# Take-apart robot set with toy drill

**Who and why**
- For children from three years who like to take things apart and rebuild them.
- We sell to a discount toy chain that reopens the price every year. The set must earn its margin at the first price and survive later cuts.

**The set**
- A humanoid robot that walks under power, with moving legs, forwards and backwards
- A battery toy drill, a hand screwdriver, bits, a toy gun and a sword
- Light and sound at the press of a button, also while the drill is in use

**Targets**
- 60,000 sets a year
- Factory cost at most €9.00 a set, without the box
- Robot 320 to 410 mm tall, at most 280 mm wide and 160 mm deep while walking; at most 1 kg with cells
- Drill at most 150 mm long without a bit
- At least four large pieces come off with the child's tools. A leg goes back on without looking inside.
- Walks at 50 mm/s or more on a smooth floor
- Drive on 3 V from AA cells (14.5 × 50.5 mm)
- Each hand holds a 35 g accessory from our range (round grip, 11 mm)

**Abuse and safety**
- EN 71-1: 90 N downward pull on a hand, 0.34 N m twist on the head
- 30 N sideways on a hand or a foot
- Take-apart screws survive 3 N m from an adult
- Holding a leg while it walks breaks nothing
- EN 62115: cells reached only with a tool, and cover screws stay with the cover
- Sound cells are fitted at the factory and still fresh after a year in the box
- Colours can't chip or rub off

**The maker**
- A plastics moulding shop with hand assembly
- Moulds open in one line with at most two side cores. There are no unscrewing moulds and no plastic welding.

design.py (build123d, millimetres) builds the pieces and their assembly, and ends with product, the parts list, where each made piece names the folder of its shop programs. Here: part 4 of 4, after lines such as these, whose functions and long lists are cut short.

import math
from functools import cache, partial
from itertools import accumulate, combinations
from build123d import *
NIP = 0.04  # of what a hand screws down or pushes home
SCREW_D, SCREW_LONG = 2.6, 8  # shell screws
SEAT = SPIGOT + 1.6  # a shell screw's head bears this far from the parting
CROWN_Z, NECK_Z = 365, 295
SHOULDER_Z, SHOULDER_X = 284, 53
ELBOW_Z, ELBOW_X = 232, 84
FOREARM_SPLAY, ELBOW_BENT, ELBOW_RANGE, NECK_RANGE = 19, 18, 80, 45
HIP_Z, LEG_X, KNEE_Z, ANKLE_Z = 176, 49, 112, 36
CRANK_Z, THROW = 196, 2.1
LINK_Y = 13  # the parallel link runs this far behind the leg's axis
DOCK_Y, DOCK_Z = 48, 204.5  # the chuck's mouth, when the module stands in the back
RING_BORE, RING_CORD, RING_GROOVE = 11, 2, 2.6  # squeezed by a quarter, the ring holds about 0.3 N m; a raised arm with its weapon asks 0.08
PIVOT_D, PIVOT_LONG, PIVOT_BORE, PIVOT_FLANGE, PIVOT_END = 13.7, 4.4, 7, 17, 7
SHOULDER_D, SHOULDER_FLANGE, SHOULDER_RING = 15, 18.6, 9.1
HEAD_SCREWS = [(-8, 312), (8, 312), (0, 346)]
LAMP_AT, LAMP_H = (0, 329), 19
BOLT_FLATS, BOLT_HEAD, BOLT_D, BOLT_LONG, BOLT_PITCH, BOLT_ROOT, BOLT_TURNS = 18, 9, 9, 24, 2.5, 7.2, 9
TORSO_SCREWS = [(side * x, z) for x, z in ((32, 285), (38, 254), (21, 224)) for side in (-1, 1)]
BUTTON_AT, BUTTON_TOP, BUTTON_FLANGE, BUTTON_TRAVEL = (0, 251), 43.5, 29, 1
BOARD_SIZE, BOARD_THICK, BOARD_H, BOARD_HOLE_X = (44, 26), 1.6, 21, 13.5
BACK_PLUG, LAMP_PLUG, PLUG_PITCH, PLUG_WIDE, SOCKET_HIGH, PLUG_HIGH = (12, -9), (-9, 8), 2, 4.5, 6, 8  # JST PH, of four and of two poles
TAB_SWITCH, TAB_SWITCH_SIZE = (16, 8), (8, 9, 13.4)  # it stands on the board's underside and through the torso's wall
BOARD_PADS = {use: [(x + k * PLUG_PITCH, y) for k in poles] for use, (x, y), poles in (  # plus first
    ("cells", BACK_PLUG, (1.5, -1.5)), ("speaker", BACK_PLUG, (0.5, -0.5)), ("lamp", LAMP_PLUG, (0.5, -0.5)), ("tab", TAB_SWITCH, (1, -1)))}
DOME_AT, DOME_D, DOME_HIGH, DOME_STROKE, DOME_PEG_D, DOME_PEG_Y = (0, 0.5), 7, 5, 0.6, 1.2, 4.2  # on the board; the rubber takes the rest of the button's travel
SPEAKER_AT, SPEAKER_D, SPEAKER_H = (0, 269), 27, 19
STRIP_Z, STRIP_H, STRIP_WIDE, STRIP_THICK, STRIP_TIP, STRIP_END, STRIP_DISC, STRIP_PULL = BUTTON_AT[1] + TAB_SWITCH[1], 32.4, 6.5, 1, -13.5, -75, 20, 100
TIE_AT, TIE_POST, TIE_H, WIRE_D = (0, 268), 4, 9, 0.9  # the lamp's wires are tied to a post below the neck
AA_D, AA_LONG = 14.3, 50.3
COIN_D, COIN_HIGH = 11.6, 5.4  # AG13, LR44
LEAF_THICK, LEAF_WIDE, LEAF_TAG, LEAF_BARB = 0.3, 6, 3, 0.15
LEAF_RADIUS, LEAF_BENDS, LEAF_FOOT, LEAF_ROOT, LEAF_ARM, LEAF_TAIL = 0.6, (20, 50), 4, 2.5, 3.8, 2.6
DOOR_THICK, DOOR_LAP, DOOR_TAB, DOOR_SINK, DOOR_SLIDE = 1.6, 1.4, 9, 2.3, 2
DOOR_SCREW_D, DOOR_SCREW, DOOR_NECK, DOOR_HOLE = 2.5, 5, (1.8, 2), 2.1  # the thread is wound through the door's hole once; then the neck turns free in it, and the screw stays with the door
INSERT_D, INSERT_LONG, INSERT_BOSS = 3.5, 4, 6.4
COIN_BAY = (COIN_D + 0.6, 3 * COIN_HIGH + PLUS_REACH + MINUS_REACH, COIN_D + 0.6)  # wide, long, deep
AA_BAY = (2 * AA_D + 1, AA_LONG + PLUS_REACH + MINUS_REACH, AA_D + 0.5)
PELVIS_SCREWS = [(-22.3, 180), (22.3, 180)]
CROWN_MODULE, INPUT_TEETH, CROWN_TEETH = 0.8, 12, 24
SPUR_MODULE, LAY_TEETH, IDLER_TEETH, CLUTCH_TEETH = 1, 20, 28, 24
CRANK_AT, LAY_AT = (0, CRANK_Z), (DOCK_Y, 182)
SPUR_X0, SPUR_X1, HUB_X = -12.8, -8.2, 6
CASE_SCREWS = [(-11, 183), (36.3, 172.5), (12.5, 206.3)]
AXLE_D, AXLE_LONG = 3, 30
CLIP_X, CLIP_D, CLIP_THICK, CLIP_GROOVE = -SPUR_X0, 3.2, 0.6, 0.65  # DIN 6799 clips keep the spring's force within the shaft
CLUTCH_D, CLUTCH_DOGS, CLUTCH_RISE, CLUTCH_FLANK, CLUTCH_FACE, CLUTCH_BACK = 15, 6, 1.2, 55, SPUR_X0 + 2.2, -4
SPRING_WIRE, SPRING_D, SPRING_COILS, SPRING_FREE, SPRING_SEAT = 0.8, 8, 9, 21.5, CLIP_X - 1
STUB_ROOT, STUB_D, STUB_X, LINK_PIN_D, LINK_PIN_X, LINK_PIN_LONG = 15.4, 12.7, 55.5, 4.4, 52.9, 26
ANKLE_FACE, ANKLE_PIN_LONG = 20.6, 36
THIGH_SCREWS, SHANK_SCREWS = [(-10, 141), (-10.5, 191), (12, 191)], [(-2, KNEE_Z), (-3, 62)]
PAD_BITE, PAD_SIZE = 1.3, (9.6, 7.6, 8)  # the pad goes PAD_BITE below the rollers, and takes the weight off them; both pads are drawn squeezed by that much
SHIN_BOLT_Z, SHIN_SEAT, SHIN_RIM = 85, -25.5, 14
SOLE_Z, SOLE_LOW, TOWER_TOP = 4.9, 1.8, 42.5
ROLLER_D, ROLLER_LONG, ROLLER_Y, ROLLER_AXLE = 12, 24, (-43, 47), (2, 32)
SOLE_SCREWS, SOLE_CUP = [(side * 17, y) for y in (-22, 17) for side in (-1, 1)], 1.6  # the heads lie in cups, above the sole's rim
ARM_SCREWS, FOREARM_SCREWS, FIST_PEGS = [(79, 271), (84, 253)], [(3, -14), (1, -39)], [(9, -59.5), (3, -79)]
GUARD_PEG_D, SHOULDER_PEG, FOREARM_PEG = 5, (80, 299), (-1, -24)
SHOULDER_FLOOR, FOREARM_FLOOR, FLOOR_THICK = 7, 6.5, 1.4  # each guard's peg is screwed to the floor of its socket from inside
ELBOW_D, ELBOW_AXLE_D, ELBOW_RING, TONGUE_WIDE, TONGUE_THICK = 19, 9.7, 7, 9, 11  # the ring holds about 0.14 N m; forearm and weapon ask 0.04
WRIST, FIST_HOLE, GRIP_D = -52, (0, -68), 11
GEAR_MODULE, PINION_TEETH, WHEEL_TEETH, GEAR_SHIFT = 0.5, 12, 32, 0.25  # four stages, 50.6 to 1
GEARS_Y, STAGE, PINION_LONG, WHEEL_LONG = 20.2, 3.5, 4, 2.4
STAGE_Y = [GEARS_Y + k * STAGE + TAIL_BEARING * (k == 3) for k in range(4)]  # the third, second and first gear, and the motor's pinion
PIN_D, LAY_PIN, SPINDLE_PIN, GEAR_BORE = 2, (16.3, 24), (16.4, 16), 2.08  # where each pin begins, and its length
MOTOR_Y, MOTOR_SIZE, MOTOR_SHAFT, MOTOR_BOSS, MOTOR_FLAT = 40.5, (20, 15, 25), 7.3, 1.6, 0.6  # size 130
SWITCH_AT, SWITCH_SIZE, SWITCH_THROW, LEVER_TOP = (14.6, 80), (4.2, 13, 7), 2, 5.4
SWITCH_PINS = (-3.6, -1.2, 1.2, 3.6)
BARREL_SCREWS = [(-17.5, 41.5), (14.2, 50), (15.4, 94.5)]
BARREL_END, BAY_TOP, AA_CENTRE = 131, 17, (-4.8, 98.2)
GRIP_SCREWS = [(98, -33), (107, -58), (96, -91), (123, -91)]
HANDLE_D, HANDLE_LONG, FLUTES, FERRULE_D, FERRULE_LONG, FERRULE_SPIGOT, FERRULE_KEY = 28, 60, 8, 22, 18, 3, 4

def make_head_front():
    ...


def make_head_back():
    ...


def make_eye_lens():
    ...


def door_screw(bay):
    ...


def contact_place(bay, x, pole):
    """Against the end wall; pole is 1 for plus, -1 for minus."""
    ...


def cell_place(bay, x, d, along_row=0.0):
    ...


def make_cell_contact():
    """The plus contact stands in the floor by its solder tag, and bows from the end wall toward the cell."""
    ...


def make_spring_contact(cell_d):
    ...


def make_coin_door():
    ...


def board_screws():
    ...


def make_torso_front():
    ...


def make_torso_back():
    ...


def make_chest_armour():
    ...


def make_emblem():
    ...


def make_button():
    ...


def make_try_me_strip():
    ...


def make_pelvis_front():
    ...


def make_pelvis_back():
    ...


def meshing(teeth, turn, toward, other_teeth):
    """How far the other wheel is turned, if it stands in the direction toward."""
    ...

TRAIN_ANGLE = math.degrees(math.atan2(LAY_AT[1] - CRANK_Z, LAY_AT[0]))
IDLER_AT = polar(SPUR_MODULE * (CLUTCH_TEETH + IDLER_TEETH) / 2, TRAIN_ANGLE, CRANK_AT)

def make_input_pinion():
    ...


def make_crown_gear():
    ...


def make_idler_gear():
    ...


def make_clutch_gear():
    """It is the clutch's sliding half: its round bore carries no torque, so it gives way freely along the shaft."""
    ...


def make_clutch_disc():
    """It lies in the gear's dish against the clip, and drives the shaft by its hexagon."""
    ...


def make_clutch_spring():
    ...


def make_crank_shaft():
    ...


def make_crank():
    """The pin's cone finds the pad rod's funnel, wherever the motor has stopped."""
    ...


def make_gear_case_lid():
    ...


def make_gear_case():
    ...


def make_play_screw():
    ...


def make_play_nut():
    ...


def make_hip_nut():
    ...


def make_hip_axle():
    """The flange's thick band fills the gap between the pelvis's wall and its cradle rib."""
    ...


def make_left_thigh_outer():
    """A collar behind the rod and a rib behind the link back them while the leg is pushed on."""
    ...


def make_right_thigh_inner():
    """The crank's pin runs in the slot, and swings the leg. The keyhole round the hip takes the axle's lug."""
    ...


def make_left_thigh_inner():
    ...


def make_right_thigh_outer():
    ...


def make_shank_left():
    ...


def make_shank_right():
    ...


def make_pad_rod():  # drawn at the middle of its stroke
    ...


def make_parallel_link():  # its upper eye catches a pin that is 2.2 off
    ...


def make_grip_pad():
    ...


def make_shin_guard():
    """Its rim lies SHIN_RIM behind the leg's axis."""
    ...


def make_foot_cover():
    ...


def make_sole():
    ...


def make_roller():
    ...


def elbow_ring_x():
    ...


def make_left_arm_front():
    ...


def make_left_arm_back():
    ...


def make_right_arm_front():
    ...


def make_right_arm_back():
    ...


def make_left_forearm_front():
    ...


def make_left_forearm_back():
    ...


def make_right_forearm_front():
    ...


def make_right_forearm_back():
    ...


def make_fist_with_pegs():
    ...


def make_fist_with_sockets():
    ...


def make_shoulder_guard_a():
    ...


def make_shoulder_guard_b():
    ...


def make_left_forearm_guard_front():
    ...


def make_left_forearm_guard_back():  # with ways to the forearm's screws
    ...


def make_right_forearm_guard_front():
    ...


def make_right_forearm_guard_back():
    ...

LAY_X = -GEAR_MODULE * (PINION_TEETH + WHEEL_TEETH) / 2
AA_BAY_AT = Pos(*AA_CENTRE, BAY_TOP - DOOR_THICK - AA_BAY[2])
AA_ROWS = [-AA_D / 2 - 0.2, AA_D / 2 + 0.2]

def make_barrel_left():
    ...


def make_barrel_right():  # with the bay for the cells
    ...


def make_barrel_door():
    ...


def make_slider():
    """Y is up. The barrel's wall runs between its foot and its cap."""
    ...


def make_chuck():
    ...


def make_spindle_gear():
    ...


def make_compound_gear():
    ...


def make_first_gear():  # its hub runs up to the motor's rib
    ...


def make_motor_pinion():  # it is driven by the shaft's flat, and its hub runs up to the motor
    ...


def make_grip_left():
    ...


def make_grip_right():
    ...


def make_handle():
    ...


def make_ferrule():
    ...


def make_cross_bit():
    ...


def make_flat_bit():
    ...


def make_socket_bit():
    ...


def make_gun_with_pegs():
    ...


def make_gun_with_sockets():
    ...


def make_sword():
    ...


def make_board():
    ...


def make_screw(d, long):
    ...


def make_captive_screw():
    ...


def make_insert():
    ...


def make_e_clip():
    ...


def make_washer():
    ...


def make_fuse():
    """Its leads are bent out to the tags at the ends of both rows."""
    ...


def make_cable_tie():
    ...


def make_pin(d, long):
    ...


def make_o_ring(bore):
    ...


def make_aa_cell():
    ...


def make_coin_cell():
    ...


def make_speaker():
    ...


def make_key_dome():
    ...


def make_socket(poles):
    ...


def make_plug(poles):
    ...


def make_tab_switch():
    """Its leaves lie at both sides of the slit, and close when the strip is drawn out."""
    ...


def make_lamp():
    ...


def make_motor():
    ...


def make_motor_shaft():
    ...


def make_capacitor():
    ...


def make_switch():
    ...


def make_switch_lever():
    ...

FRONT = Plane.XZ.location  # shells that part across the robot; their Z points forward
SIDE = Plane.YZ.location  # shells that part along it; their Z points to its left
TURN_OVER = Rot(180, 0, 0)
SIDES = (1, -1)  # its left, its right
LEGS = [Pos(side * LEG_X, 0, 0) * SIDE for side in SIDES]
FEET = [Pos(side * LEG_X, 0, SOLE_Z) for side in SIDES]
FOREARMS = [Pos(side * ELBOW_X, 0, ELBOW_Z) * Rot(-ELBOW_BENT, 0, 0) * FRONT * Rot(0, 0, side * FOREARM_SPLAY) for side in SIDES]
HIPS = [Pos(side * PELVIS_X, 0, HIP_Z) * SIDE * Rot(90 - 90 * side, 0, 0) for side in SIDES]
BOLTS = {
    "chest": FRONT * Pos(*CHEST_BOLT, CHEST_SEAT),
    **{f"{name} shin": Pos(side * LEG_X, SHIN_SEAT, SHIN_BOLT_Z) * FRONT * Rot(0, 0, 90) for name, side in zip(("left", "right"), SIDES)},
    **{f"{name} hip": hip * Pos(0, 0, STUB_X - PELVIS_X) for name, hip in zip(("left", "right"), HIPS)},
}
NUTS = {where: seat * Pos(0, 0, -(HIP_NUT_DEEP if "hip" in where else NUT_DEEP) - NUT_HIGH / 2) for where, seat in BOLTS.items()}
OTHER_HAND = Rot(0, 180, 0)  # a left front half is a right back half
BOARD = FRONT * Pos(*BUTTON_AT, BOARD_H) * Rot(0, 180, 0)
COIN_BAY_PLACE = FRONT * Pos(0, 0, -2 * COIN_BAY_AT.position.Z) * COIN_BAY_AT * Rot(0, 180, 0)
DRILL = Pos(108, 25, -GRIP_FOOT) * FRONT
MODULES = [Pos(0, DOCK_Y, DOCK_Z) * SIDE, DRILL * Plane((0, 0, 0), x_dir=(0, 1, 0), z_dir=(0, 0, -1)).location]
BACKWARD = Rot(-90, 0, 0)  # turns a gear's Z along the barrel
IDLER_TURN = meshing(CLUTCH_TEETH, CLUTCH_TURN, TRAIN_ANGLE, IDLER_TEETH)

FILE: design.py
CROWN_TURN = meshing(IDLER_TEETH, IDLER_TURN, TRAIN_ANGLE, LAY_TEETH)
INPUT_TURN = 180 + (180 + (CROWN_TURN - 90) * CROWN_TEETH) / INPUT_TEETH
STAGE_X = [LAY_X, 0, LAY_X, 0]  # the three compound gears, and the motor
STAGE_TURNS = list(accumulate(STAGE_X, lambda turn, x: meshing(WHEEL_TEETH, turn, 180 if x else 0, PINION_TEETH), initial=INPUT_TURN - 90))


def on_barrel(x, y, turn=0):
    return Pos(x, y, 0) * BACKWARD * Rot(0, 0, turn)


def screws_at(frame, spots, side=-1):
    """Screws that go in from that side of the parting."""
    return [frame * Pos(*at, side * SEAT) * (TURN_OVER if side < 0 else Location()) for at in spots]


def screws_from_inside(frame, at, floor):
    """Through the floors of a limb's front and back sockets, into the guards."""
    return [frame * Pos(*at, floor - FLOOR_THICK) * TURN_OVER, frame * Pos(*at, FLOOR_THICK - floor)]


def nut_halves(*wheres):
    return [NUTS[where] * half for where in wheres for half in (Location(), TURN_OVER)]


def door_place(bay):
    return Pos(0, 0, bay[2])


def door_screw_place(bay):
    return Pos(*door_screw(bay), bay[2] + DOOR_THICK - DOOR_SINK)


def lying(piece, x, y, turn):
    """The place in which a piece, turned so, lies on the floor."""
    return Pos(x, y, -(turn * piece).bounding_box().min.Z) * turn


if __name__ == "__main__":
    screw, captive_screw, insert, bolt, nut = make_screw(SCREW_D, SCREW_LONG), make_captive_screw(), make_insert(), make_play_screw(), make_play_nut()
    axle, ankle_pin, link_pin, roller_axle = make_pin(AXLE_D, AXLE_LONG), make_pin(AXLE_D, ANKLE_PIN_LONG), make_pin(AXLE_D, LINK_PIN_LONG), make_pin(*ROLLER_AXLE)
    lay_pin, spindle_pin = make_pin(PIN_D, LAY_PIN[1]), make_pin(PIN_D, SPINDLE_PIN[1])
    pivot_ring, elbow_ring, contact = make_o_ring(RING_BORE), make_o_ring(ELBOW_RING), make_cell_contact()
    gun, handle, sword = make_gun_with_sockets(), make_handle(), make_sword()
    cross_bit, flat_bit, socket_bit = make_cross_bit(), make_flat_bit(), make_socket_bit()
    gun_at, handle_at = lying(gun, -135, -75, Rot(0, 0, 12)), lying(handle, 128, -22, Rot(0, 90, 0))
    bit_turn = Rot(0, -90, 0) * Rot(0, 0, 30)
    rollers = [foot * Pos(0, y, ROLLER_D / 2 - SOLE_Z) * Rot(0, 90, 0) for foot in FEET for y in ROLLER_Y]

    def copies(piece, places):
        return [place * piece for place in places]

    assembly = Compound(children=[
        FRONT * make_head_front(),  # Head front-1
        FRONT * make_head_back(),  # Head back-1
        FRONT * make_eye_lens(),  # Eye lens-1
        FRONT * Pos(*LAMP_AT, LAMP_H - 1) * make_lamp(),  # Eye lamp-1
        *copies(screw, screws_at(FRONT, HEAD_SCREWS)),  # Head screw
        Pos(0, 0, NECK_Z - PIVOT_LONG / 2) * pivot_ring,  # Neck ring-1
        FRONT * make_torso_front(),  # Torso front-1
        FRONT * make_torso_back(),  # Torso back-1
        *copies(screw, screws_at(FRONT, TORSO_SCREWS)),  # Torso screw
        FRONT * make_chest_armour(),  # Chest armour-1
        FRONT * make_emblem(),  # Emblem-1
        FRONT * make_button(),  # Button-1
        FRONT * Pos(STRIP_END, STRIP_Z, STRIP_H) * make_try_me_strip(),  # Try-me strip-1
        BOARD * make_board(),  # Board-1
        BOARD * Pos(*BACK_PLUG, BOARD_THICK) * make_socket(4),  # Back socket-1
        BOARD * Pos(*BACK_PLUG, BOARD_THICK) * make_plug(4),  # Back plug-1
        BOARD * Pos(*LAMP_PLUG, BOARD_THICK) * make_socket(2),  # Lamp socket-1
        BOARD * Pos(*LAMP_PLUG, BOARD_THICK) * make_plug(2),  # Lamp plug-1
        BOARD * Pos(*TAB_SWITCH) * OTHER_HAND * make_tab_switch(),  # Tab switch-1
        *copies(screw, [FRONT * Pos(*at, BOARD_H - BOARD_THICK) * TURN_OVER for at in board_screws()]),  # Board screw
        FRONT * Pos(BUTTON_AT[0], BUTTON_AT[1] + DOME_AT[1], BOARD_H) * make_key_dome(),  # Key dome-1
        FRONT * Pos(*SPEAKER_AT, -SPEAKER_H) * TURN_OVER * make_speaker(),  # Speaker-1
        FRONT * Pos(*TIE_AT, TIE_H) * make_cable_tie(),  # Cable tie-1
        COIN_BAY_PLACE * contact_place(COIN_BAY, 0, 1) * contact,  # Coin contact-1
        COIN_BAY_PLACE * contact_place(COIN_BAY, 0, -1) * make_spring_contact(COIN_D),  # Coin spring contact-1
        *copies(make_coin_cell(), [COIN_BAY_PLACE * cell_place(COIN_BAY, 0, COIN_D, k * COIN_HIGH) for k in range(3)]),  # Coin cell
        COIN_BAY_PLACE * door_place(COIN_BAY) * make_coin_door(),  # Coin door-1
        COIN_BAY_PLACE * door_screw_place(COIN_BAY) * captive_screw,  # Coin door screw-1
        COIN_BAY_PLACE * door_screw_place(COIN_BAY) * Pos(0, 0, -DOOR_THICK) * insert,  # Coin door insert-1
        *copies(nut, nut_halves("chest")),  # Chest nut
        *copies(bolt, [seat * Pos(0, 0, -NIP) for seat in BOLTS.values()]),  # Play screw
        FRONT * make_pelvis_front(),  # Pelvis front-1
        FRONT * make_pelvis_back(),  # Pelvis back-1
        *copies(screw, screws_at(FRONT, PELVIS_SCREWS)),  # Pelvis screw
        *copies(make_hip_axle(), HIPS),  # Hip axle
        *copies(make_hip_nut(), nut_halves("left hip", "right hip")),  # Hip nut
        SIDE * make_gear_case(),  # Gear case-1
        SIDE * make_gear_case_lid(),  # Gear case lid-1
        *copies(screw, screws_at(SIDE, CASE_SCREWS, 1)),  # Case screw
        *copies(axle, [SIDE * Pos(*at, -AXLE_LONG / 2) for at in (IDLER_AT, LAY_AT)]),  # Gear axle
        Pos(0, DOCK_Y, 0) * Rot(0, 0, INPUT_TURN) * make_input_pinion(),  # Input pinion-1
        SIDE * Pos(*LAY_AT) * Rot(0, 0, CROWN_TURN) * make_crown_gear(),  # Crown gear-1
        SIDE * Pos(*IDLER_AT) * Rot(0, 0, IDLER_TURN) * make_idler_gear(),  # Idler gear-1
        SIDE * Pos(*CRANK_AT) * make_clutch_gear(),  # Clutch gear-1
        SIDE * Pos(*CRANK_AT) * make_clutch_disc(),  # Clutch disc-1
        SIDE * Pos(*CRANK_AT, CLUTCH_BACK) * make_clutch_spring(),  # Clutch spring-1
        SIDE * Pos(*CRANK_AT, SPRING_SEAT) * make_washer(),  # Clutch washer-1
        *copies(make_e_clip(), [SIDE * Pos(*CRANK_AT, x) for x in (-CLIP_X - CLIP_THICK, CLIP_X)]),  # Clutch E-clip
        SIDE * Pos(*CRANK_AT) * make_crank_shaft(),  # Crank shaft-1
        *copies(make_crank(), [SIDE * Pos(*CRANK_AT) * Rot(90 - 90 * side, 0, 0) for side in SIDES]),  # Crank
        LEGS[0] * make_left_thigh_outer(),  # Left thigh outer-1
        LEGS[0] * make_left_thigh_inner(),  # Left thigh inner-1
        LEGS[1] * make_right_thigh_outer(),  # Right thigh outer-1
        LEGS[1] * make_right_thigh_inner(),  # Right thigh inner-1
        *copies(screw, [at for leg, side in zip(LEGS, SIDES) for at in screws_at(leg, THIGH_SCREWS, -side)]),  # Thigh screw
        *copies(make_shank_left(), LEGS),  # Shank left
        *copies(make_shank_right(), LEGS),  # Shank right
        *copies(screw, [at for leg in LEGS for at in screws_at(leg, SHANK_SCREWS)]),  # Shank screw
        *copies(nut, nut_halves("left shin", "right shin")),  # Shin nut
        *copies(make_shin_guard(), [Pos(side * LEG_X, SHIN_RIM, 0) * FRONT for side in SIDES]),  # Shin guard
        *copies(make_pad_rod(), [leg * Pos(0, side * THROW, 0) for leg, side in zip(LEGS, SIDES)]),  # Pad rod
        *copies(make_grip_pad(), [Pos(side * LEG_X, 0, (1 + side) * THROW) for side in SIDES]),  # Grip pad
        *copies(make_parallel_link(), [leg * Pos(LINK_Y, 0, 0) for leg in LEGS]),  # Parallel link
        *copies(ankle_pin, [leg * Pos(0, ANKLE_Z, -ANKLE_PIN_LONG / 2) for leg in LEGS]),  # Ankle pin
        *copies(link_pin, [leg * Pos(LINK_Y, ANKLE_Z, -LINK_PIN_LONG / 2) for leg in LEGS]),  # Link pin
        *copies(make_foot_cover(), FEET),  # Foot cover
        *copies(make_sole(), FEET),  # Sole
        *copies(screw, [foot * Pos(*at, 0) * TURN_OVER for foot in FEET for at in SOLE_SCREWS]),  # Sole screw
        *copies(make_roller(), rollers),  # Roller
        *copies(roller_axle, [at * Pos(0, 0, -ROLLER_AXLE[1] / 2) for at in rollers]),  # Roller axle
        FRONT * make_left_arm_front(),  # Left arm front-1
        FRONT * make_left_arm_back(),  # Left arm back-1
        FRONT * make_right_arm_front(),  # Right arm front-1
        FRONT * make_right_arm_back(),  # Right arm back-1
        *copies(screw, screws_at(FRONT, [(side * x, z) for side in SIDES for x, z in ARM_SCREWS])),  # Arm screw
        *copies(pivot_ring, [Pos(side * (SHOULDER_X - SHOULDER_RING), 0, SHOULDER_Z) * SIDE for side in SIDES]),  # Shoulder ring
        *copies(elbow_ring, [Pos(side * (ELBOW_X + elbow_ring_x()), 0, ELBOW_Z) * SIDE for side in SIDES]),  # Elbow ring
        *copies(make_shoulder_guard_a(), [FRONT, FRONT * OTHER_HAND]),  # Shoulder guard A
        *copies(make_shoulder_guard_b(), [FRONT, FRONT * OTHER_HAND]),  # Shoulder guard B
        *copies(screw, [at for side in SIDES for at in screws_from_inside(FRONT, (side * SHOULDER_PEG[0], SHOULDER_PEG[1]), SHOULDER_FLOOR)]),  # Shoulder guard screw
        FOREARMS[0] * make_left_forearm_front(),  # Left forearm front-1
        FOREARMS[0] * make_left_forearm_back(),  # Left forearm back-1
        FOREARMS[1] * make_right_forearm_front(),  # Right forearm front-1
        FOREARMS[1] * make_right_forearm_back(),  # Right forearm back-1
        *copies(screw, [at for arm, side in zip(FOREARMS, SIDES) for at in screws_at(arm, [(side * x, y) for x, y in FOREARM_SCREWS])]),  # Forearm screw
        FOREARMS[0] * make_left_forearm_guard_front(),  # Left forearm guard front-1
        FOREARMS[0] * make_left_forearm_guard_back(),  # Left forearm guard back-1
        FOREARMS[1] * make_right_forearm_guard_front(),  # Right forearm guard front-1
        FOREARMS[1] * make_right_forearm_guard_back(),  # Right forearm guard back-1
        *copies(screw, [at for arm, side in zip(FOREARMS, SIDES) for at in screws_from_inside(arm, (side * FOREARM_PEG[0], FOREARM_PEG[1]), FOREARM_FLOOR)]),  # Forearm guard screw
        *copies(make_fist_with_pegs(), [FOREARMS[0], FOREARMS[1] * OTHER_HAND]),  # Fist with pegs
        *copies(make_fist_with_sockets(), [FOREARMS[0], FOREARMS[1] * OTHER_HAND]),  # Fist with sockets
        *copies(make_barrel_left(), MODULES),  # Barrel left
        *copies(make_barrel_right(), MODULES),  # Barrel right
        *copies(screw, [at for module in MODULES for at in screws_at(module, BARREL_SCREWS, 1)]),  # Barrel screw
        *copies(make_barrel_door(), [module * AA_BAY_AT * door_place(AA_BAY) for module in MODULES]),  # Barrel door
        *copies(captive_screw, [module * AA_BAY_AT * door_screw_place(AA_BAY) for module in MODULES]),  # Barrel door screw
        *copies(insert, [module * AA_BAY_AT * door_screw_place(AA_BAY) * Pos(0, 0, -DOOR_THICK) for module in MODULES]),  # Barrel door insert
        *copies(contact, [module * AA_BAY_AT * contact_place(AA_BAY, x, 1) for module in MODULES for x in AA_ROWS]),  # Cell contact
        *copies(make_spring_contact(AA_D), [module * AA_BAY_AT * contact_place(AA_BAY, x, -1) for module in MODULES for x in AA_ROWS]),  # Cell spring contact
        *copies(make_fuse(), [module * AA_BAY_AT * Pos(0, AA_BAY[1] / 2 - LEAF_THICK, 0.8 - LEAF_FOOT) for module in MODULES]),  # Fuse
        *copies(make_aa_cell(), [module * AA_BAY_AT * cell_place(AA_BAY, x, AA_D) for module in MODULES for x in AA_ROWS]),  # AA cell
        *copies(make_switch(), [module * Pos(*SWITCH_AT) for module in MODULES]),  # Switch
        *copies(make_switch_lever(), [module * Pos(*SWITCH_AT) for module in MODULES]),  # Switch lever
        *copies(make_slider(), [module * Pos(*SWITCH_AT) * Rot(0, 0, -90) for module in MODULES]),  # Slider
        *copies(make_motor(), [module * Pos(0, MOTOR_Y) * Rot(90, 0, 0) for module in MODULES]),  # Motor
        *copies(make_motor_shaft(), [module * on_barrel(0, MOTOR_Y, STAGE_TURNS[4]) * TURN_OVER for module in MODULES]),  # Motor shaft
        *copies(make_capacitor(), [module * Pos(0, MOTOR_Y + MOTOR_SIZE[2] - 1.65, -MOTOR_SIZE[1] / 2 - 3) for module in MODULES]),  # Capacitor
        *copies(make_motor_pinion(), [module * on_barrel(0, STAGE_Y[3], STAGE_TURNS[4]) for module in MODULES]),  # Motor pinion
        *copies(make_compound_gear(), [module * on_barrel(STAGE_X[k], STAGE_Y[k], STAGE_TURNS[k + 1]) for module in MODULES for k in range(2)]),  # Compound gear
        *copies(make_first_gear(), [module * on_barrel(STAGE_X[2], STAGE_Y[2], STAGE_TURNS[3]) for module in MODULES]),  # First gear
        *copies(lay_pin, [module * on_barrel(LAY_X, LAY_PIN[0]) for module in MODULES]),  # Lay pin
        *copies(spindle_pin, [module * on_barrel(0, SPINDLE_PIN[0]) for module in MODULES]),  # Spindle pin
        *copies(make_spindle_gear(), [module * on_barrel(0, GEARS_Y + 0.3, STAGE_TURNS[0]) for module in MODULES]),  # Spindle gear
        *copies(make_chuck(), [module * on_barrel(0, 0, STAGE_TURNS[0]) for module in MODULES]),  # Chuck
        DRILL * make_grip_left(),  # Grip left-1
        DRILL * make_grip_right(),  # Grip right-1
        *copies(screw, screws_at(DRILL, GRIP_SCREWS)),  # Grip screw
        handle_at * handle,  # Handle-1
        handle_at * Pos(0, 0, -FERRULE_LONG) * make_ferrule(),  # Ferrule-1
        lying(socket_bit, 190, -52, bit_turn) * socket_bit,  # Socket bit-1
        lying(flat_bit, 190, -78, bit_turn) * flat_bit,  # Flat bit-1
        lying(cross_bit, 190, -100, bit_turn) * cross_bit,  # Cross bit-1
        lying(bolt, 100, -55, TURN_OVER) * bolt,  # Play screw-6
        lying(bolt, 120, -72, TURN_OVER) * bolt,  # Blue play screw-1
        gun_at * make_gun_with_pegs(),  # Gun with pegs-1
        gun_at * gun,  # Gun with sockets-1
        lying(sword, -175, -100, Rot(0, 0, 12)) * sword,  # Sword-1
    ])


    # ------------------------------------------------------------ pieces
    NAVY, GREY, WHITE, RED, GREEN, NATURAL = "#1b1f8c plastic", "#858683 plastic", "#e9e7ec plastic", "#ee2d22 plastic", "#12922b plastic", "#efeadb plastic"
    SILVER, SMOKE, BLUE = "#bfc0c2 plastic", "#45464b plastic", "#1440b8 plastic"
    ACETAL = "acetal (POM)"

    def made(finish, *names, material="ABS", **more):
        return {name: {"folder": name.lower().replace(" ", "_").replace("-", "_"), "material": material, "finish": finish, **more} for name in names}

    def bought(article, *names, **more):
        return {name: {"bought": article, **more} for name in names}

    pieces = {
        **made(NAVY, "Head front", "Head back", "Chest armour", "Shoulder guard A", "Shoulder guard B", "Shin guard", "Foot cover", "Sole"),
        **made(NAVY, *(f"{side} forearm guard {half}" for side in ("Left", "Right") for half in ("front", "back"))),
        **made(GREY, "Torso front", "Torso back", "Coin door", "Pelvis front", "Pelvis back", "Hip axle", "Hip nut", "Shank left", "Shank right", "Fist with pegs", "Fist with sockets"),
        **made(WHITE, *(f"{side} {shell}" for side in ("Left", "Right") for shell in ("arm front", "arm back", "forearm front", "forearm back", "thigh outer", "thigh inner"))),
        **made("#f0d010 plastic", "Emblem", "Button"),
        **made("clear", "Eye lens", material="PS"),
        **made("white plastic", "Try-me strip", material="PP"),
        **made(NATURAL, "Gear case", "Gear case lid", "Pad rod", "Parallel link"),
        **made(NATURAL, "Input pinion", "Idler gear", "Clutch disc", "Crank", "Motor pinion", "First gear", "Compound gear", material=ACETAL),
        **made(NATURAL, "Crown gear", "Clutch gear", "Spindle gear", material="PA6"),
        **made("steel", "Crank shaft", material="free-cutting steel 11SMnPb30"),
        **made("steel", "Clutch spring", material="spring steel"),
        **made("nickel", "Cell contact", "Coin contact", material="phosphor bronze", folder="cell_contact", flexible=True),
        **made(SMOKE, "Roller", material="PP"),
        **made("black rubber", "Grip pad", material="TPE"),
        **made(SILVER, "Play screw"),
        **made(BLUE, "Blue play screw", folder="play_screw"),
        **made(GREY, "Chest nut", "Shin nut", folder="play_nut"),
        **made(SILVER, "Barrel left", "Barrel right", "Barrel door"),
        **made(RED, "Grip left", "Grip right", "Slider", "Chuck"),
        **made("#f59d2a plastic", "Handle"),
        **made(BLUE, "Ferrule"),
        **made(SMOKE, "Socket bit", "Flat bit", "Cross bit"),
        **made(GREEN, "Gun with pegs", "Gun with sockets", "Sword"),
        **made("green", "Board", material="FR4"),
        **bought(f"TAPPING {SCREW_D}x{SCREW_LONG}", *(f"{where} screw" for where in ("Head", "Torso", "Board", "Pelvis", "Case", "Thigh", "Shank", "Arm", "Forearm", "Shoulder guard", "Forearm guard", "Sole", "Barrel", "Grip"))),
        **bought(f"captive pan head screw M{DOOR_SCREW_D} x {DOOR_SCREW}, cross recess, with a neck of {DOOR_NECK[0]}", "Coin door screw", "Barrel door screw", finish="zinc steel", material="steel", grams=0.4,
                 threads=[{"male": True, "d": DOOR_SCREW_D, "pitch": 0.45, "from": [0, 0, -DOOR_NECK[1]], "to": [0, 0, -DOOR_SCREW]}]),
        **bought(f"INSERT M{DOOR_SCREW_D}x{INSERT_LONG}", "Coin door insert", "Barrel door insert"),
        **bought(f"DIN6799 {CLIP_D}", "Clutch E-clip"),
        **bought("ISO7089 M5", "Clutch washer"),
        **bought("battery contact for AA cells, conical spring on a plate with solder tag", "Cell spring contact", finish="nickel", material="spring steel", grams=0.5, flexible=True),
        **bought("battery contact for LR44 cells, conical spring on a plate with solder tag", "Coin spring contact", finish="nickel", material="spring steel", grams=0.4, flexible=True),
        **bought("PTC resettable fuse, radial, 0.3 A hold, 0.6 A trip, 0.9 to 1.3 ohm", "Fuse", finish="yellow plastic", material="HDPE", grams=0.3),
        **bought("JST PH header B4B-PH-K, 4 poles, 2 A", "Back socket", finish="white plastic", material="PA6", grams=0.2),
        **bought("JST PH plug PHR-4 with crimp contacts, 2 A", "Back plug", finish="white plastic", material="PA6", grams=0.2),
        **bought("JST PH header B2B-PH-K, 2 poles, 2 A", "Lamp socket", finish="white plastic", material="PA6", grams=0.1),
        **bought("JST PH plug PHR-2 with crimp contacts, 2 A", "Lamp plug", finish="white plastic", material="PA6", grams=0.1),
        **bought("leaf switch for a pull tab, normally closed, for board mounting, 0.5 A", "Tab switch", finish="black plastic", material="PA6", grams=0.6),
        **bought("cable tie 1.8 x 60", "Cable tie", finish="white plastic", material="PA6", grams=0.1, flexible=True),
        **bought(f"ISO2338 {AXLE_D}x{AXLE_LONG}", "Gear axle"),
        **bought(f"ISO2338 {AXLE_D}x{ANKLE_PIN_LONG}", "Ankle pin"),
        **bought(f"ISO2338 {AXLE_D}x{LINK_PIN_LONG}", "Link pin"),
        **bought(f"ISO2338 {ROLLER_AXLE[0]}x{ROLLER_AXLE[1]}", "Roller axle"),
        **bought(f"ISO2338 {PIN_D}x{LAY_PIN[1]}", "Lay pin"),
        **bought(f"ISO2338 {PIN_D}x{SPINDLE_PIN[1]}", "Spindle pin"),
        **bought(f"ORING {RING_BORE}x{RING_CORD}", "Neck ring", "Shoulder ring"),
        **bought(f"ORING {ELBOW_RING}x{RING_CORD}", "Elbow ring"),
        **bought("CELL AA", "AA cell"),
        **bought("LED 3", "Eye lamp"),
        **bought("AG13 (LR44) alkaline button cell 1.5 V", "Coin cell", finish="steel", material="steel", grams=2),
        **bought("speaker 27 mm 8 ohm 0.25 W", "Speaker", finish="steel", material="steel", grams=5),
        **bought("silicone key dome with carbon pill, push switch 7 mm, 0.6 stroke", "Key dome", finish="grey rubber", material="silicone", grams=0.1),
        **bought("brushed DC motor size 130, 3 V, 9000 rpm, 3 mN m and 1.3 A at stall, shaft with a flat", "Motor", finish="zinc steel", material="steel", grams=16),
        **bought("brushed DC motor size 130, 3 V, 9000 rpm, 3 mN m and 1.3 A at stall, shaft with a flat", "Motor shaft", finish="steel", material="steel", grams=0.8),
        **bought("reversing slide switch, on-off-on with detents, 2 A", "Switch", finish="steel", material="steel", grams=1),
        **bought("reversing slide switch, on-off-on with detents, 2 A", "Switch lever", finish="black plastic", material="PA6", grams=0.1),
        **bought("ceramic disc capacitor 100 nF 50 V", "Capacitor", finish="orange plastic", material="ceramic", grams=0.2),
    }

    def nth(name, k, each=1):
        """The copies of a piece that belong to limb or module k, counted from 0."""
        return [f"{name}-{k * each + n + 1}" for n in range(each)]

    def one(name, k):
        return f"{name}-{k + 1}"

    def point(place, *at):
        return [round(v, 3) for v in (place * Pos(*at)).position]

    def way(place, *direction):
        return [round(v, 6) for v in (place * Pos(*direction)).position - place.position]

    def hinge(name, on, at, axis, moves=None, **more):
        return {"name": name, "type": "hinge", "on": on, "moves": moves or name, "at": list(at), "axis": list(axis), **more}

    def put(copy, source=None, travel=40, **more):
        return {"put": [copy] if isinstance(copy, str) else copy, **({"from": list(source), "travel": travel} if source else {}), **more}

    def group(name, *steps):
        return {"group": name, "steps": list(steps)}

    LEFT, RIGHT, BEHIND, AHEAD, ABOVE, BELOW = (1, 0, 0), (-1, 0, 0), (0, 1, 0), (0, -1, 0), (0, 0, 1), (0, 0, -1)

    # ------------------------------------------------------------ trunk, head and gearbox
    bodies = {
        "trunk": ["Torso front-1"],
        "head": ["Head front-1", "Head back-1", "Eye lens-1", "Eye lamp-1", "Neck ring-1", *nth("Head screw", 0, 3)],
        "button": ["Button-1"],
        "strip": ["Try-me strip-1"],
        "crank": ["Crank shaft-1", "Crank-1", "Crank-2", "Clutch gear-1", "Clutch disc-1", "Clutch spring-1", "Clutch washer-1", *nth("Clutch E-clip", 0, 2)],
        "idler": ["Idler gear-1"],
        "crown": ["Crown gear-1"],
    }
    joints = [
        hinge("neck", "trunk", (0, 0, NECK_Z), ABOVE, "head", range=[-NECK_RANGE, NECK_RANGE], holds_by=["Neck ring-1", "Torso front-1"]),
        {"name": "button", "type": "slide", "on": "trunk", "moves": "button", "at": point(FRONT, *BUTTON_AT, BUTTON_FLANGE), "axis": list(BEHIND), "range": [0, BUTTON_TRAVEL]},
        # The strip holds the tab switch open, which keeps the fitted cells off the board until it is pulled out
        {"name": "strip", "type": "slide", "on": "trunk", "moves": "strip", "at": point(FRONT, STRIP_TIP, STRIP_Z, STRIP_H), "axis": list(RIGHT), "range": [0, STRIP_PULL], "loose": True},
        hinge("crank", "trunk", (0, *CRANK_AT), LEFT),
        hinge("idler", "trunk", (SPUR_X1, *IDLER_AT), LEFT),
        hinge("crown", "trunk", (SPUR_X1, *LAY_AT), LEFT),
    ]
    stops = [{"joint": "neck", "at": end, "between": ["Head back-1", "Torso back-1"]} for end in (-NECK_RANGE, NECK_RANGE)]
    stops += [{"joint": "button", "at": 0, "between": ["Button-1", "Torso front-1"]}, {"joint": "button", "at": BUTTON_TRAVEL, "between": ["Button-1", "Board-1"]}]
    couples = [
        {"follows": "idler", "drive": "crank", "ratio": -CLUTCH_TEETH / IDLER_TEETH, "between": ["Idler gear-1", "Clutch gear-1"]},
        {"follows": "crown", "drive": "idler", "ratio": -IDLER_TEETH / LAY_TEETH, "between": ["Crown gear-1", "Idler gear-1"]},
        {"follows": "dock spindle", "drive": "crown", "ratio": CROWN_TEETH / INPUT_TEETH, "between": ["Input pinion-1", "Crown gear-1"]},
    ]
    joins = [
        ["Eye lens-1", "Head front-1", "glue"], ["Eye lamp-1", "Eye lens-1", "glue"], ["Emblem-1", "Chest armour-1", "glue"], *([half, "Torso front-1", "glue"] for half in nth("Chest nut", 0, 2)),
        ["Speaker-1", "Torso back-1", "glue"], ["Ferrule-1", "Handle-1", "glue"], ["Gun with pegs-1", "Gun with sockets-1", "glue"], ["Cable tie-1", "Torso front-1", "tie"],
        ["Key dome-1", "Board-1", "press"], ["Coin contact-1", "Torso back-1", "press"], ["Coin spring contact-1", "Torso back-1", "press"], ["Coin door insert-1", "Torso back-1", "press"],
        *([part, "Board-1", "solder"] for part in ("Back socket-1", "Lamp socket-1", "Tab switch-1")), ["Back plug-1", "Back socket-1", "press"], ["Lamp plug-1", "Lamp socket-1", "press"],
        ["Crank-1", "Crank shaft-1", "press"], ["Crank-2", "Crank shaft-1", "press"],
        ["Barrel left-1", "Torso back-1", "snap"], ["Barrel right-1", "Torso back-1", "snap"], ["Barrel left-2", "Grip left-1", "snap"], ["Barrel right-2", "Grip right-1", "snap"],
    ]
    loops, cables, forearm_steps = [], [], []
    order = [
        group("head", put("Head front-1"), put("Eye lens-1", BEHIND), put("Eye lamp-1", BEHIND), put("Head back-1", BEHIND), put(nth("Head screw", 0, 3), BEHIND), put("Neck ring-1", BELOW, 15)),
        group("clutch", put("Crank shaft-1"), put("Clutch E-clip-1", AHEAD, 10), put("Clutch disc-1", LEFT, 50), put("Clutch gear-1", LEFT, 50), put("Clutch spring-1", LEFT), put("Clutch washer-1", LEFT), put("Clutch E-clip-2", AHEAD, 10)),
        group("gearbox", put("Gear case-1"), put(nth("Gear axle", 0, 2), LEFT), put("@clutch", LEFT), put("Idler gear-1", LEFT), put("Crown gear-1", LEFT), put("Input pinion-1", LEFT),
              put("Crank-2", RIGHT), put("Gear case lid-1", LEFT), put(nth("Case screw", 0, 3), LEFT), put("Crank-1", LEFT)),
        group("back", put("Torso back-1"), put("Speaker-1", AHEAD), put(["Coin contact-1", "Coin spring contact-1", "Coin door insert-1"], BEHIND, 60)),
        group("board", put("Board-1"), put(["Back socket-1", "Lamp socket-1"], BEHIND), put(["Key dome-1", "Tab switch-1"], AHEAD)),
        group("armour", put("Chest armour-1"), put("Emblem-1", AHEAD)),
    ]
    for (where, place), (piece, k) in zip(NUTS.items(), (("Chest nut", 0), ("Shin nut", 0), ("Shin nut", 1), ("Hip nut", 0), ("Hip nut", 1))):
        halves = nth(piece, k, 2)
        joins.append([*halves, "glue"])
        order.append(group(f"{where} nut", put(halves[0]), put(halves[1], way(place, 0, -1, 0))))

    # ------------------------------------------------------------ arms and legs
    for k, (side, Side) in enumerate(zip(SIDES, ("Left", "Right"))):
        name, outward, inward = Side.lower(), (side, 0, 0), (-side, 0, 0)
        arm, forearm, leg, foot, link, rod = (f"{name} {part}" for part in ("arm", "forearm", "leg", "foot", "link", "rod"))
        front, back = ("A", "B")[::side]
        fists = [one("Fist with pegs", k), one("Fist with sockets", k)][::side]
        elbow_in, elbow_out = way(FOREARMS[k], 0, 0, 1), way(FOREARMS[k], 0, 0, -1)
        shoulder_screws, forearm_screws = nth("Shoulder guard screw", k, 2), nth("Forearm guard screw", k, 2)
        bodies[arm] = [f"{Side} arm front-1", f"{Side} arm back-1", *nth("Arm screw", k, 2), *shoulder_screws, *(one(n, k) for n in ("Shoulder ring", "Elbow ring", "Shoulder guard A", "Shoulder guard B"))]
        bodies[forearm] = [*(f"{Side} forearm {half}-1" for half in ("front", "back", "guard front", "guard back")), *nth("Forearm screw", k, 2), *forearm_screws, *fists]
        bodies[leg] = [f"{Side} thigh outer-1", f"{Side} thigh inner-1", *nth("Thigh screw", k, 3), *nth("Shank screw", k, 2), *nth("Shin nut", k, 2),
                       *(one(n, k) for n in ("Shank left", "Shank right", "Shin guard", "Ankle pin"))]
        bodies[foot] = [one("Foot cover", k), one("Sole", k), one("Link pin", k), *nth("Sole screw", k, 4), *nth("Roller axle", k, 2)]
        bodies[link], bodies[rod] = [one("Parallel link", k)], [one("Pad rod", k), one("Grip pad", k)]
        x, swing, pin_z = side * LEG_X, math.degrees(math.asin(THROW / (CRANK_Z - HIP_Z))), CRANK_Z + side * THROW
        joints += [
            hinge(f"{name} shoulder", "trunk", (side * SHOULDER_X, 0, SHOULDER_Z), RIGHT, arm, holds_by=[one("Shoulder ring", k), "Torso front-1"]),
            hinge(f"{name} elbow", arm, (side * ELBOW_X, 0, ELBOW_Z), RIGHT, forearm, range=[-ELBOW_BENT, ELBOW_RANGE - ELBOW_BENT], holds_by=[one("Elbow ring", k), f"{Side} forearm front-1"]),
            hinge(f"{name} hip", "trunk", (x, 0, HIP_Z), LEFT, leg, range=[-swing, swing]),
            hinge(f"{name} ankle", leg, (x, 0, ANKLE_Z), LEFT, foot, range=[-swing, swing]),
            hinge(link, "trunk", (x, LINK_Y, HIP_Z), LEFT, range=[-swing, swing]),
            {"name": rod, "type": "slide", "on": leg, "moves": rod, "at": [x, 0, HIP_Z], "axis": list(ABOVE), "range": [-THROW - side * THROW, THROW - side * THROW]},
        ]
        stops += [{"joint": f"{name} elbow", "at": at, "between": [f"{Side} forearm {half}-1", f"{Side} arm {half}-1"]} for at, half in ((-ELBOW_BENT, "back"), (ELBOW_RANGE - ELBOW_BENT, "front"))]
        loops += [{"between": [rod, "crank"], "at": [x, 0, pin_z], "axis": list(LEFT)}, {"between": [link, foot], "at": [x, LINK_Y, ANKLE_Z], "axis": list(LEFT)}]
        for n, (end, y) in enumerate(zip(("toe", "heel"), ROLLER_Y)):
            bodies[f"{name} {end} roller"] = [one("Roller", 2 * k + n)]
            joints.append(hinge(f"{name} {end} roller", foot, (x, y, ROLLER_D / 2), LEFT))
            order.append(group(f"{name} {end} roller", put(one("Roller", 2 * k + n)), put(one("Roller axle", 2 * k + n), LEFT)))
        joins += [[*fists, "glue"], [one("Grip pad", k), one("Pad rod", k), "press"], [one("Link pin", k), one("Foot cover", k), "press"], *([half, one("Hip axle", k), "glue"] for half in nth("Hip nut", k, 2))]
        order += [
            group(f"{name} hip axle", put(one("Hip axle", k)), put(f"@{name} hip nut", inward)),
            group(f"{name} fist", put(fists[0]), put(fists[1], elbow_out)),
            group(f"{name} hand", put(f"{Side} forearm front-1"), put(f"{Side} forearm guard front-1", elbow_in), put(forearm_screws[0], elbow_out), put(f"@{name} fist", elbow_out)),
            group(f"{name} forearm back", put(f"{Side} forearm back-1"), put(f"{Side} forearm guard back-1", elbow_out), put(forearm_screws[1], elbow_in)),
            group(f"{name} arm back", put(f"{Side} arm back-1"), put(one(f"Shoulder guard {back}", k), BEHIND), put(shoulder_screws[1], AHEAD)),
            group(arm, put(f"{Side} arm front-1"), put(one(f"Shoulder guard {front}", k), AHEAD), put(shoulder_screws[0], BEHIND), put(f"@{name} arm back", BEHIND), put(nth("Arm screw", k, 2), BEHIND),
                  put(one("Shoulder ring", k), inward, 15), put(one("Elbow ring", k), outward, 10)),
            group(leg, put(one("Foot cover", k)), put(one("Parallel link", k), ABOVE), put(one("Link pin", k), LEFT), put(one("Pad rod", k), ABOVE, 60), put(one("Ankle pin", k), LEFT), put(one("Grip pad", k), BELOW),
                  put(f"@{name} toe roller", BELOW), put(f"@{name} heel roller", BELOW), put(one("Sole", k), BELOW), put(nth("Sole screw", k, 4), BELOW),
                  put(one("Shank left", k), LEFT), put(f"@{name} shin nut", RIGHT), put(one("Shank right", k), RIGHT), put(nth("Shank screw", k, 2), RIGHT),
                  put(f"{Side} thigh outer-1", outward), put(f"{Side} thigh inner-1", inward), put(nth("Thigh screw", k, 3), inward)),
        ]
        forearm_steps += [put(f"@{name} hand", AHEAD), put(f"@{name} forearm back", elbow_out), put(nth("Forearm screw", k, 2), elbow_out)]

    # ------------------------------------------------------------ the play screws, which the child takes out
    screw_in = {}
    carriers = [("trunk", "Chest armour-1"), ("left leg", "Shin guard-1"), ("right leg", "Shin guard-2"), ("trunk", "Hip axle-1"), ("trunk", "Hip axle-2")]
    for k, ((where, place), (carrier, seat)) in enumerate(zip(BOLTS.items(), carriers)):
        name, copy, head, outward = f"{where} screw", one("Play screw", k), point(place, 0, 0, 0), way(place, 0, 0, 1)
        bodies[name] = [copy]
        joints.append({"name": name, "type": "screw", "on": carrier, "moves": name, "at": head, "axis": outward, "pitch": BOLT_PITCH, "range": [0, 6 * 360], "comes_out": True, "holds_by": [copy, seat]})
        screw_in[where] = put(copy, outward, lead=BOLT_PITCH, at=head)

    # ------------------------------------------------------------ the module, in the dock and in the drill
    def wire(colour, *through):
        """28 AWG, through (body, place, point) in turn."""
        spots = [Vector(point(place, *at)) for _, place, at in through]
        ways = [list((b - a).normalized()) for a, b in zip([spots[0], *spots], [*spots[1:], spots[-1]])]
        return {"d": WIRE_D, "finish": f"{colour} plastic", "through": [[body, list(spot), direction] for (body, _, _), spot, direction in zip(through, spots, ways)]}

    for k, (where, module) in enumerate(zip(("dock", "drill"), MODULES)):
        gears, rearward, bay_side = [*nth("Compound gear", k, 2), one("First gear", k)], way(module, 0, 1, 0), way(module, 0, 0, 1)
        shafts = [f"{where} {part}" for part in ("spindle", "third gear", "second gear", "first gear", "rotor")]
        members = [[one(n, k) for n in ("Chuck", "Spindle gear", "Spindle pin")], *([gear] for gear in gears), [one("Motor shaft", k), one("Motor pinion", k)]]
        wheels = [one("Spindle gear", k), *gears, one("Motor pinion", k)]
        bodies.update(zip(shafts, members))
        bodies[f"{where} slider"] = [one("Slider", k), one("Switch lever", k)]
        joints += [hinge(shaft, "trunk", point(module, x, y + STAGE, 0), rearward) for shaft, x, y in zip(shafts, [0, *STAGE_X], [GEARS_Y - STAGE, *STAGE_Y])]
        joints.append({"name": f"{where} slider", "type": "slide", "on": "trunk", "moves": f"{where} slider", "at": point(module, *SWITCH_AT, 0), "axis": rearward,
                       "range": [-SWITCH_THROW, SWITCH_THROW], "holds_by": [one("Switch", k), one("Switch lever", k)]})
        stops += [{"joint": f"{where} slider", "at": end, "between": [one("Switch lever", k), one("Switch", k)]} for end in (-SWITCH_THROW, SWITCH_THROW)]
        couples += [{"follows": shafts[n + 1], "drive": shafts[n], "ratio": -WHEEL_TEETH / PINION_TEETH, "between": [wheels[n + 1], wheels[n]]} for n in range(4)]
        joins += [[one(a, k), one(b, k), how] for a, b, how in (("Spindle gear", "Chuck", "press"), ("Spindle pin", "Chuck", "press"), ("Motor pinion", "Motor shaft", "press"), ("Slider", "Switch lever", "press"), ("Capacitor", "Motor", "solder"), ("Barrel door insert", "Barrel right", "press"))]
        contacts = nth("Cell contact", k, 2) + nth("Cell spring contact", k, 2)
        joins += [[contact, one("Barrel right", k), "press"] for contact in contacts] + [[one("Fuse", k), contact, "solder"] for contact in (contacts[0], contacts[3])]
        slide_out = [way(module, 0, -DOOR_SLIDE, 0), way(module, 0, 0, 15)]
        order += [
            group(f"{where} motor", put([one("Motor", k), one("Motor shaft", k)]), put(one("Motor pinion", k), way(module, 0, -1, 0)), put(one("Capacitor", k), way(module, 0, 0, -1))),
            group(f"{where} train", put(one("Chuck", k)), put(one("Spindle pin", k), rearward), put(one("Spindle gear", k), rearward), *(put(gear, rearward) for gear in gears), put(one("Lay pin", k), rearward), put(f"@{where} motor", rearward)),
            group(f"{where} bay", put(one("Barrel right", k)), put([*contacts, one("Barrel door insert", k)], bay_side), put(one("Fuse", k), way(module, 0, 0, -1))),
            group(f"{where} switch", put([one("Switch", k), one("Switch lever", k)]), put(one("Slider", k), way(module, 1, 0, 0), 10)),
            group(f"{where} module", put(one("Barrel left", k)), put(f"@{where} train", bay_side), put(f"@{where} switch", bay_side), put(f"@{where} bay", bay_side), put(nth("Barrel screw", k, 3), bay_side),
                  *(put(cell, bay_side) for cell in nth("AA cell", k, 2)), put(one("Barrel door", k), path=slide_out), put(one("Barrel door screw", k), bay_side)),
        ]
        (minus_x, plus_x), front_y = [AA_CENTRE[0] + x for x in AA_ROWS], AA_CENTRE[1] - (AA_BAY[1] - LEAF_THICK) / 2
        tag_z, pin_x, motor_y = AA_BAY_AT.position.Z - LEAF_FOOT, SWITCH_AT[0] - SWITCH_SIZE[0] / 2 - 0.8, MOTOR_Y + MOTOR_SIZE[2] - 1.65
        pins = [SWITCH_AT[1] + y for y in SWITCH_PINS]
        runs = [
            ("red", (plus_x, front_y, tag_z), (plus_x + 0.5, front_y + 2, -6.5), (7, pins[2] - 2, -7.5), (pin_x - 1, pins[2], -6), (pin_x, pins[2], -3)),
            ("black", (minus_x, front_y, tag_z), (minus_x + 2, front_y + 4, -7), (0, pins[3] - 1, -7), (pin_x - 2, pins[3], -6.5), (pin_x, pins[3], -3)),
            ("blue", (pin_x, pins[0], -3), (pin_x - 0.5, pins[0] - 2, -7), (10.5, 68, -8.5), (8.5, motor_y + 0.4, -8.7), (4.7, motor_y, -8.7)),
            ("white", (pin_x, pins[1], -3), (pin_x - 2, pins[1] - 1, -9), (0, 75, -11), (-10, 70, -10), (-9.5, motor_y + 0.8, -9), (-4.7, motor_y, -8.7)),
        ]
        cables += [wire(colour, *(("trunk", module, at) for at in spots)) for colour, *spots in runs]
    bodies["dock spindle"].append("Input pinion-1")

    world, tied_x = Location(), (TIE_POST + WIRE_D) / 2 + 0.07

    def into_plug(use, n):
        return [point(BOARD, *BOARD_PADS[use][n], BOARD_THICK + PLUG_HIGH + up) for up in (4, 0)]

    def service_loop(use, n):
        """It hangs in the belly, so that the back can lie beside the front while its plug goes in."""
        x, y, z = into_plug(use, n)[0]
        lane = 1 + 0.6 * (x + BACK_PLUG[0])
        return [(13, lane, 229), (9, lane, 220), (0, lane, 217), (-9, lane, 220), (x, lane, 229), (x, y + 3.5, z - 3), *into_plug(use, n)]

    for n, side in enumerate(SIDES):
        tag = point(COIN_BAY_PLACE * contact_place(COIN_BAY, 0, side), 0, LEAF_THICK / 2, -LEAF_FOOT)
        lamp_x, lamp_y, lamp_z = into_plug("lamp", n)[0]
        cables += [
            wire(("red", "black")[n], *(("trunk", world, at) for at in (tag, (tag[0], 2 * side, tag[2]), *([(8, 2 * side, tag[2] - 2)] if tag[0] < 0 else []), *service_loop("cells", n)))),
            wire("green", *(("trunk", world, at) for at in ((side * 4, SPEAKER_H - 3, SPEAKER_AT[1] - 9), (side * 4, 9, 259), (12 + side, 1, 253), (18 + side, 0, 240), *service_loop("speaker", n)))),
            wire(("red", "black")[n], *(("head", world, (-side, y, z)) for y, z in ((5 - LAMP_H, LAMP_AT[1]), (-7, 327), (0, 317), (0, 299))),
                 *(("trunk", world, at) for at in ((-side, 0, 287), (-side * 2, -9, 277), (-side * tied_x, -15, 272), *((-side * tied_x, y - TIE_H, TIE_AT[1]) for y in (-3, 0, 4)),
                                                   (lamp_x - 3, lamp_y + 6, lamp_z + 4 - 1.5 * n), *into_plug("lamp", n)))),
        ]

    order += [
        group("grip", put("Grip left-1"), put("Grip right-1", BEHIND), put(nth("Grip screw", 0, 4), BEHIND), put("@drill module", RIGHT, 90)),
        group("screwdriver", put("Handle-1"), put("Ferrule-1", RIGHT)),
        group("gun", put("Gun with sockets-1"), put("Gun with pegs-1", ABOVE)),
        put("Torso front-1"), put("@chest nut", BEHIND), put("Button-1", BEHIND), put("@board", BEHIND), put(nth("Board screw", 0, 2), BEHIND),
        put("@head", BEHIND, 70), put("Lamp plug-1", BEHIND), put("Cable tie-1", BEHIND), put("@left arm", BEHIND, 80), put("@right arm", BEHIND, 80), put("Back plug-1", BEHIND), put("@back", BEHIND, 70), put(nth("Torso screw", 0, 6), BEHIND, 70),
        put("@gearbox", BELOW), put("Pelvis front-1", AHEAD, 70), put("@left hip axle", BEHIND, 90), put("@right hip axle", BEHIND, 90), put("Pelvis back-1", BEHIND, 80), put(nth("Pelvis screw", 0, 2), BEHIND, 80),
        put("@left leg", LEFT, 24), put("@right leg", RIGHT, 24), screw_in["left hip"], screw_in["right hip"], *forearm_steps,
        put(nth("Shin guard", 0, 2), AHEAD, 80), screw_in["left shin"], screw_in["right shin"], put("@armour", AHEAD, 60), screw_in["chest"], put("Try-me strip-1", RIGHT, 50),
        *(put(cell, BEHIND, 60) for cell in nth("Coin cell", 0, 3)), put("Coin door-1", path=[way(COIN_BAY_PLACE, 0, -DOOR_SLIDE, 0), [0, 50, 0]]), put("Coin door screw-1", BEHIND, 50),
        put("@dock module", ABOVE, 170),
        *(put(thing, ABOVE, 30) for thing in ("@grip", "@screwdriver", "@gun", "Sword-1", "Socket bit-1", "Flat bit-1", "Cross bit-1", "Play screw-6", "Blue play screw-1")),
    ]
    MOTOR_SPEED, MODULE_RATIO = 9000 * 6, (WHEEL_TEETH / PINION_TEETH) ** 4
    STRIDE = 4 * HIP_Z * THROW / (CRANK_Z - HIP_Z) * math.sqrt(1 - (1 - PAD_BITE / THROW) ** 2)  # for each turn of the crank
    GEARBOX_RATIO = CROWN_TEETH / INPUT_TEETH * CLUTCH_TEETH / LAY_TEETH

    product = {
        "name": "Take-apart toy robot with drill",
        "yearly": 60000,
        "pieces": pieces,
        "bodies": bodies,
        "joins": joins,
        "joints": joints,
        "stops": stops,
        "loops": loops,
        "couples": couples,
        "bends": [["Key dome-1", "Button-1"]],
        # Rated: at the fuse's holding current. Peak: where the clutch slips, and where the drill stalls.
        "drives": [
            {"joint": "crank", "by": ["Motor-1", "Motor shaft-1"], "rated": 0.03, "peak": 0.07, "speed": round(MOTOR_SPEED / MODULE_RATIO / GEARBOX_RATIO)},
            {"joint": "drill spindle", "by": ["Motor-2", "Motor shaft-2"], "rated": 0.016, "peak": 0.06, "speed": round(MOTOR_SPEED / MODULE_RATIO)},
        ],
        "tools": [{"on": one("Fist with pegs", k), "at": point(FOREARMS[k], *FIST_HOLE, 0), "payload_kg": 0.035} for k in range(2)],
        "balances": True,
        "rolls": {"along": list(AHEAD), "wheels": [[f"{side} {end} roller", one("Roller", 2 * k + n)] for k, side in enumerate(("left", "right")) for n, end in enumerate(("toe", "heel"))]},
        "beside": ["Grip left-1", "Grip right-1", "Handle-1", "Ferrule-1", "Gun with pegs-1", "Gun with sockets-1", "Sword-1", "Socket bit-1", "Flat bit-1", "Cross bit-1", "Play screw-6", "Blue play screw-1"],
        # Motor rail: 2 AA cells in series, 3 V, 0.25 A walking: cell, fuse, cell, reversing switch, motor, with 100 nF across it. The switch's middle is off.
        # A stall draws 0.8 A through motor (2.3 ohm), cells (0.3) and fuse (1.1), and 0.65 A from cells at 1.2 V: the fuse trips on both.
        # Effects rail: 3 AG13 cells, 4.5 V, 90 mA at most: contacts, back plug, tab switch, diode, board. The sound chip reads the key dome, and drives the speaker through a transistor and the back plug, and the eye lamp through the lamp plug and the neck.
        "cables": cables,
        "order": order,
        "show": [
            {"move": {"strip": STRIP_PULL, "chest screw": 720}, "seconds": 0.6},
            {"move": {"chest screw": 0, "button": BUTTON_TRAVEL, "dock slider": SWITCH_THROW, "drill slider": SWITCH_THROW}, "light": True, "seconds": 0.6},
            {"move": {"button": 0, "crank": -720, "roll": round(2 * STRIDE), "drill spindle": 1080, "neck": 35, "left shoulder": 60, "right elbow": 55}, "seconds": 2, "steady": True},
            {"move": {"crank": -1440, "roll": round(4 * STRIDE), "drill spindle": 2160, "neck": -35, "left shoulder": -20, "right shoulder": 80, "left elbow": 55, "right elbow": 0}, "seconds": 2, "steady": True},
            {"move": {"dock slider": -SWITCH_THROW}, "seconds": 0.2},
            {"move": {"crank": -1080, "roll": round(3 * STRIDE), "neck": 0, "left shoulder": 0, "right shoulder": 0, "left elbow": 0}, "seconds": 1.2, "steady": True},
        ],
        "spec": {"grams": 735 + 2 * 140, "size": [None, None, CROWN_Z], "volts": 3, "loads": [
            {"on": "Fist with pegs-1", "newtons": 90, "way": list(BELOW)},  # the pull of EN 71-1
            {"on": "Fist with pegs-1", "newtons": 30, "way": list(LEFT)},  # swung by one hand, at three times its weight
            {"joint": "neck", "newton_metres": 0.34},  # the twist of EN 71-1
        ]},
    }
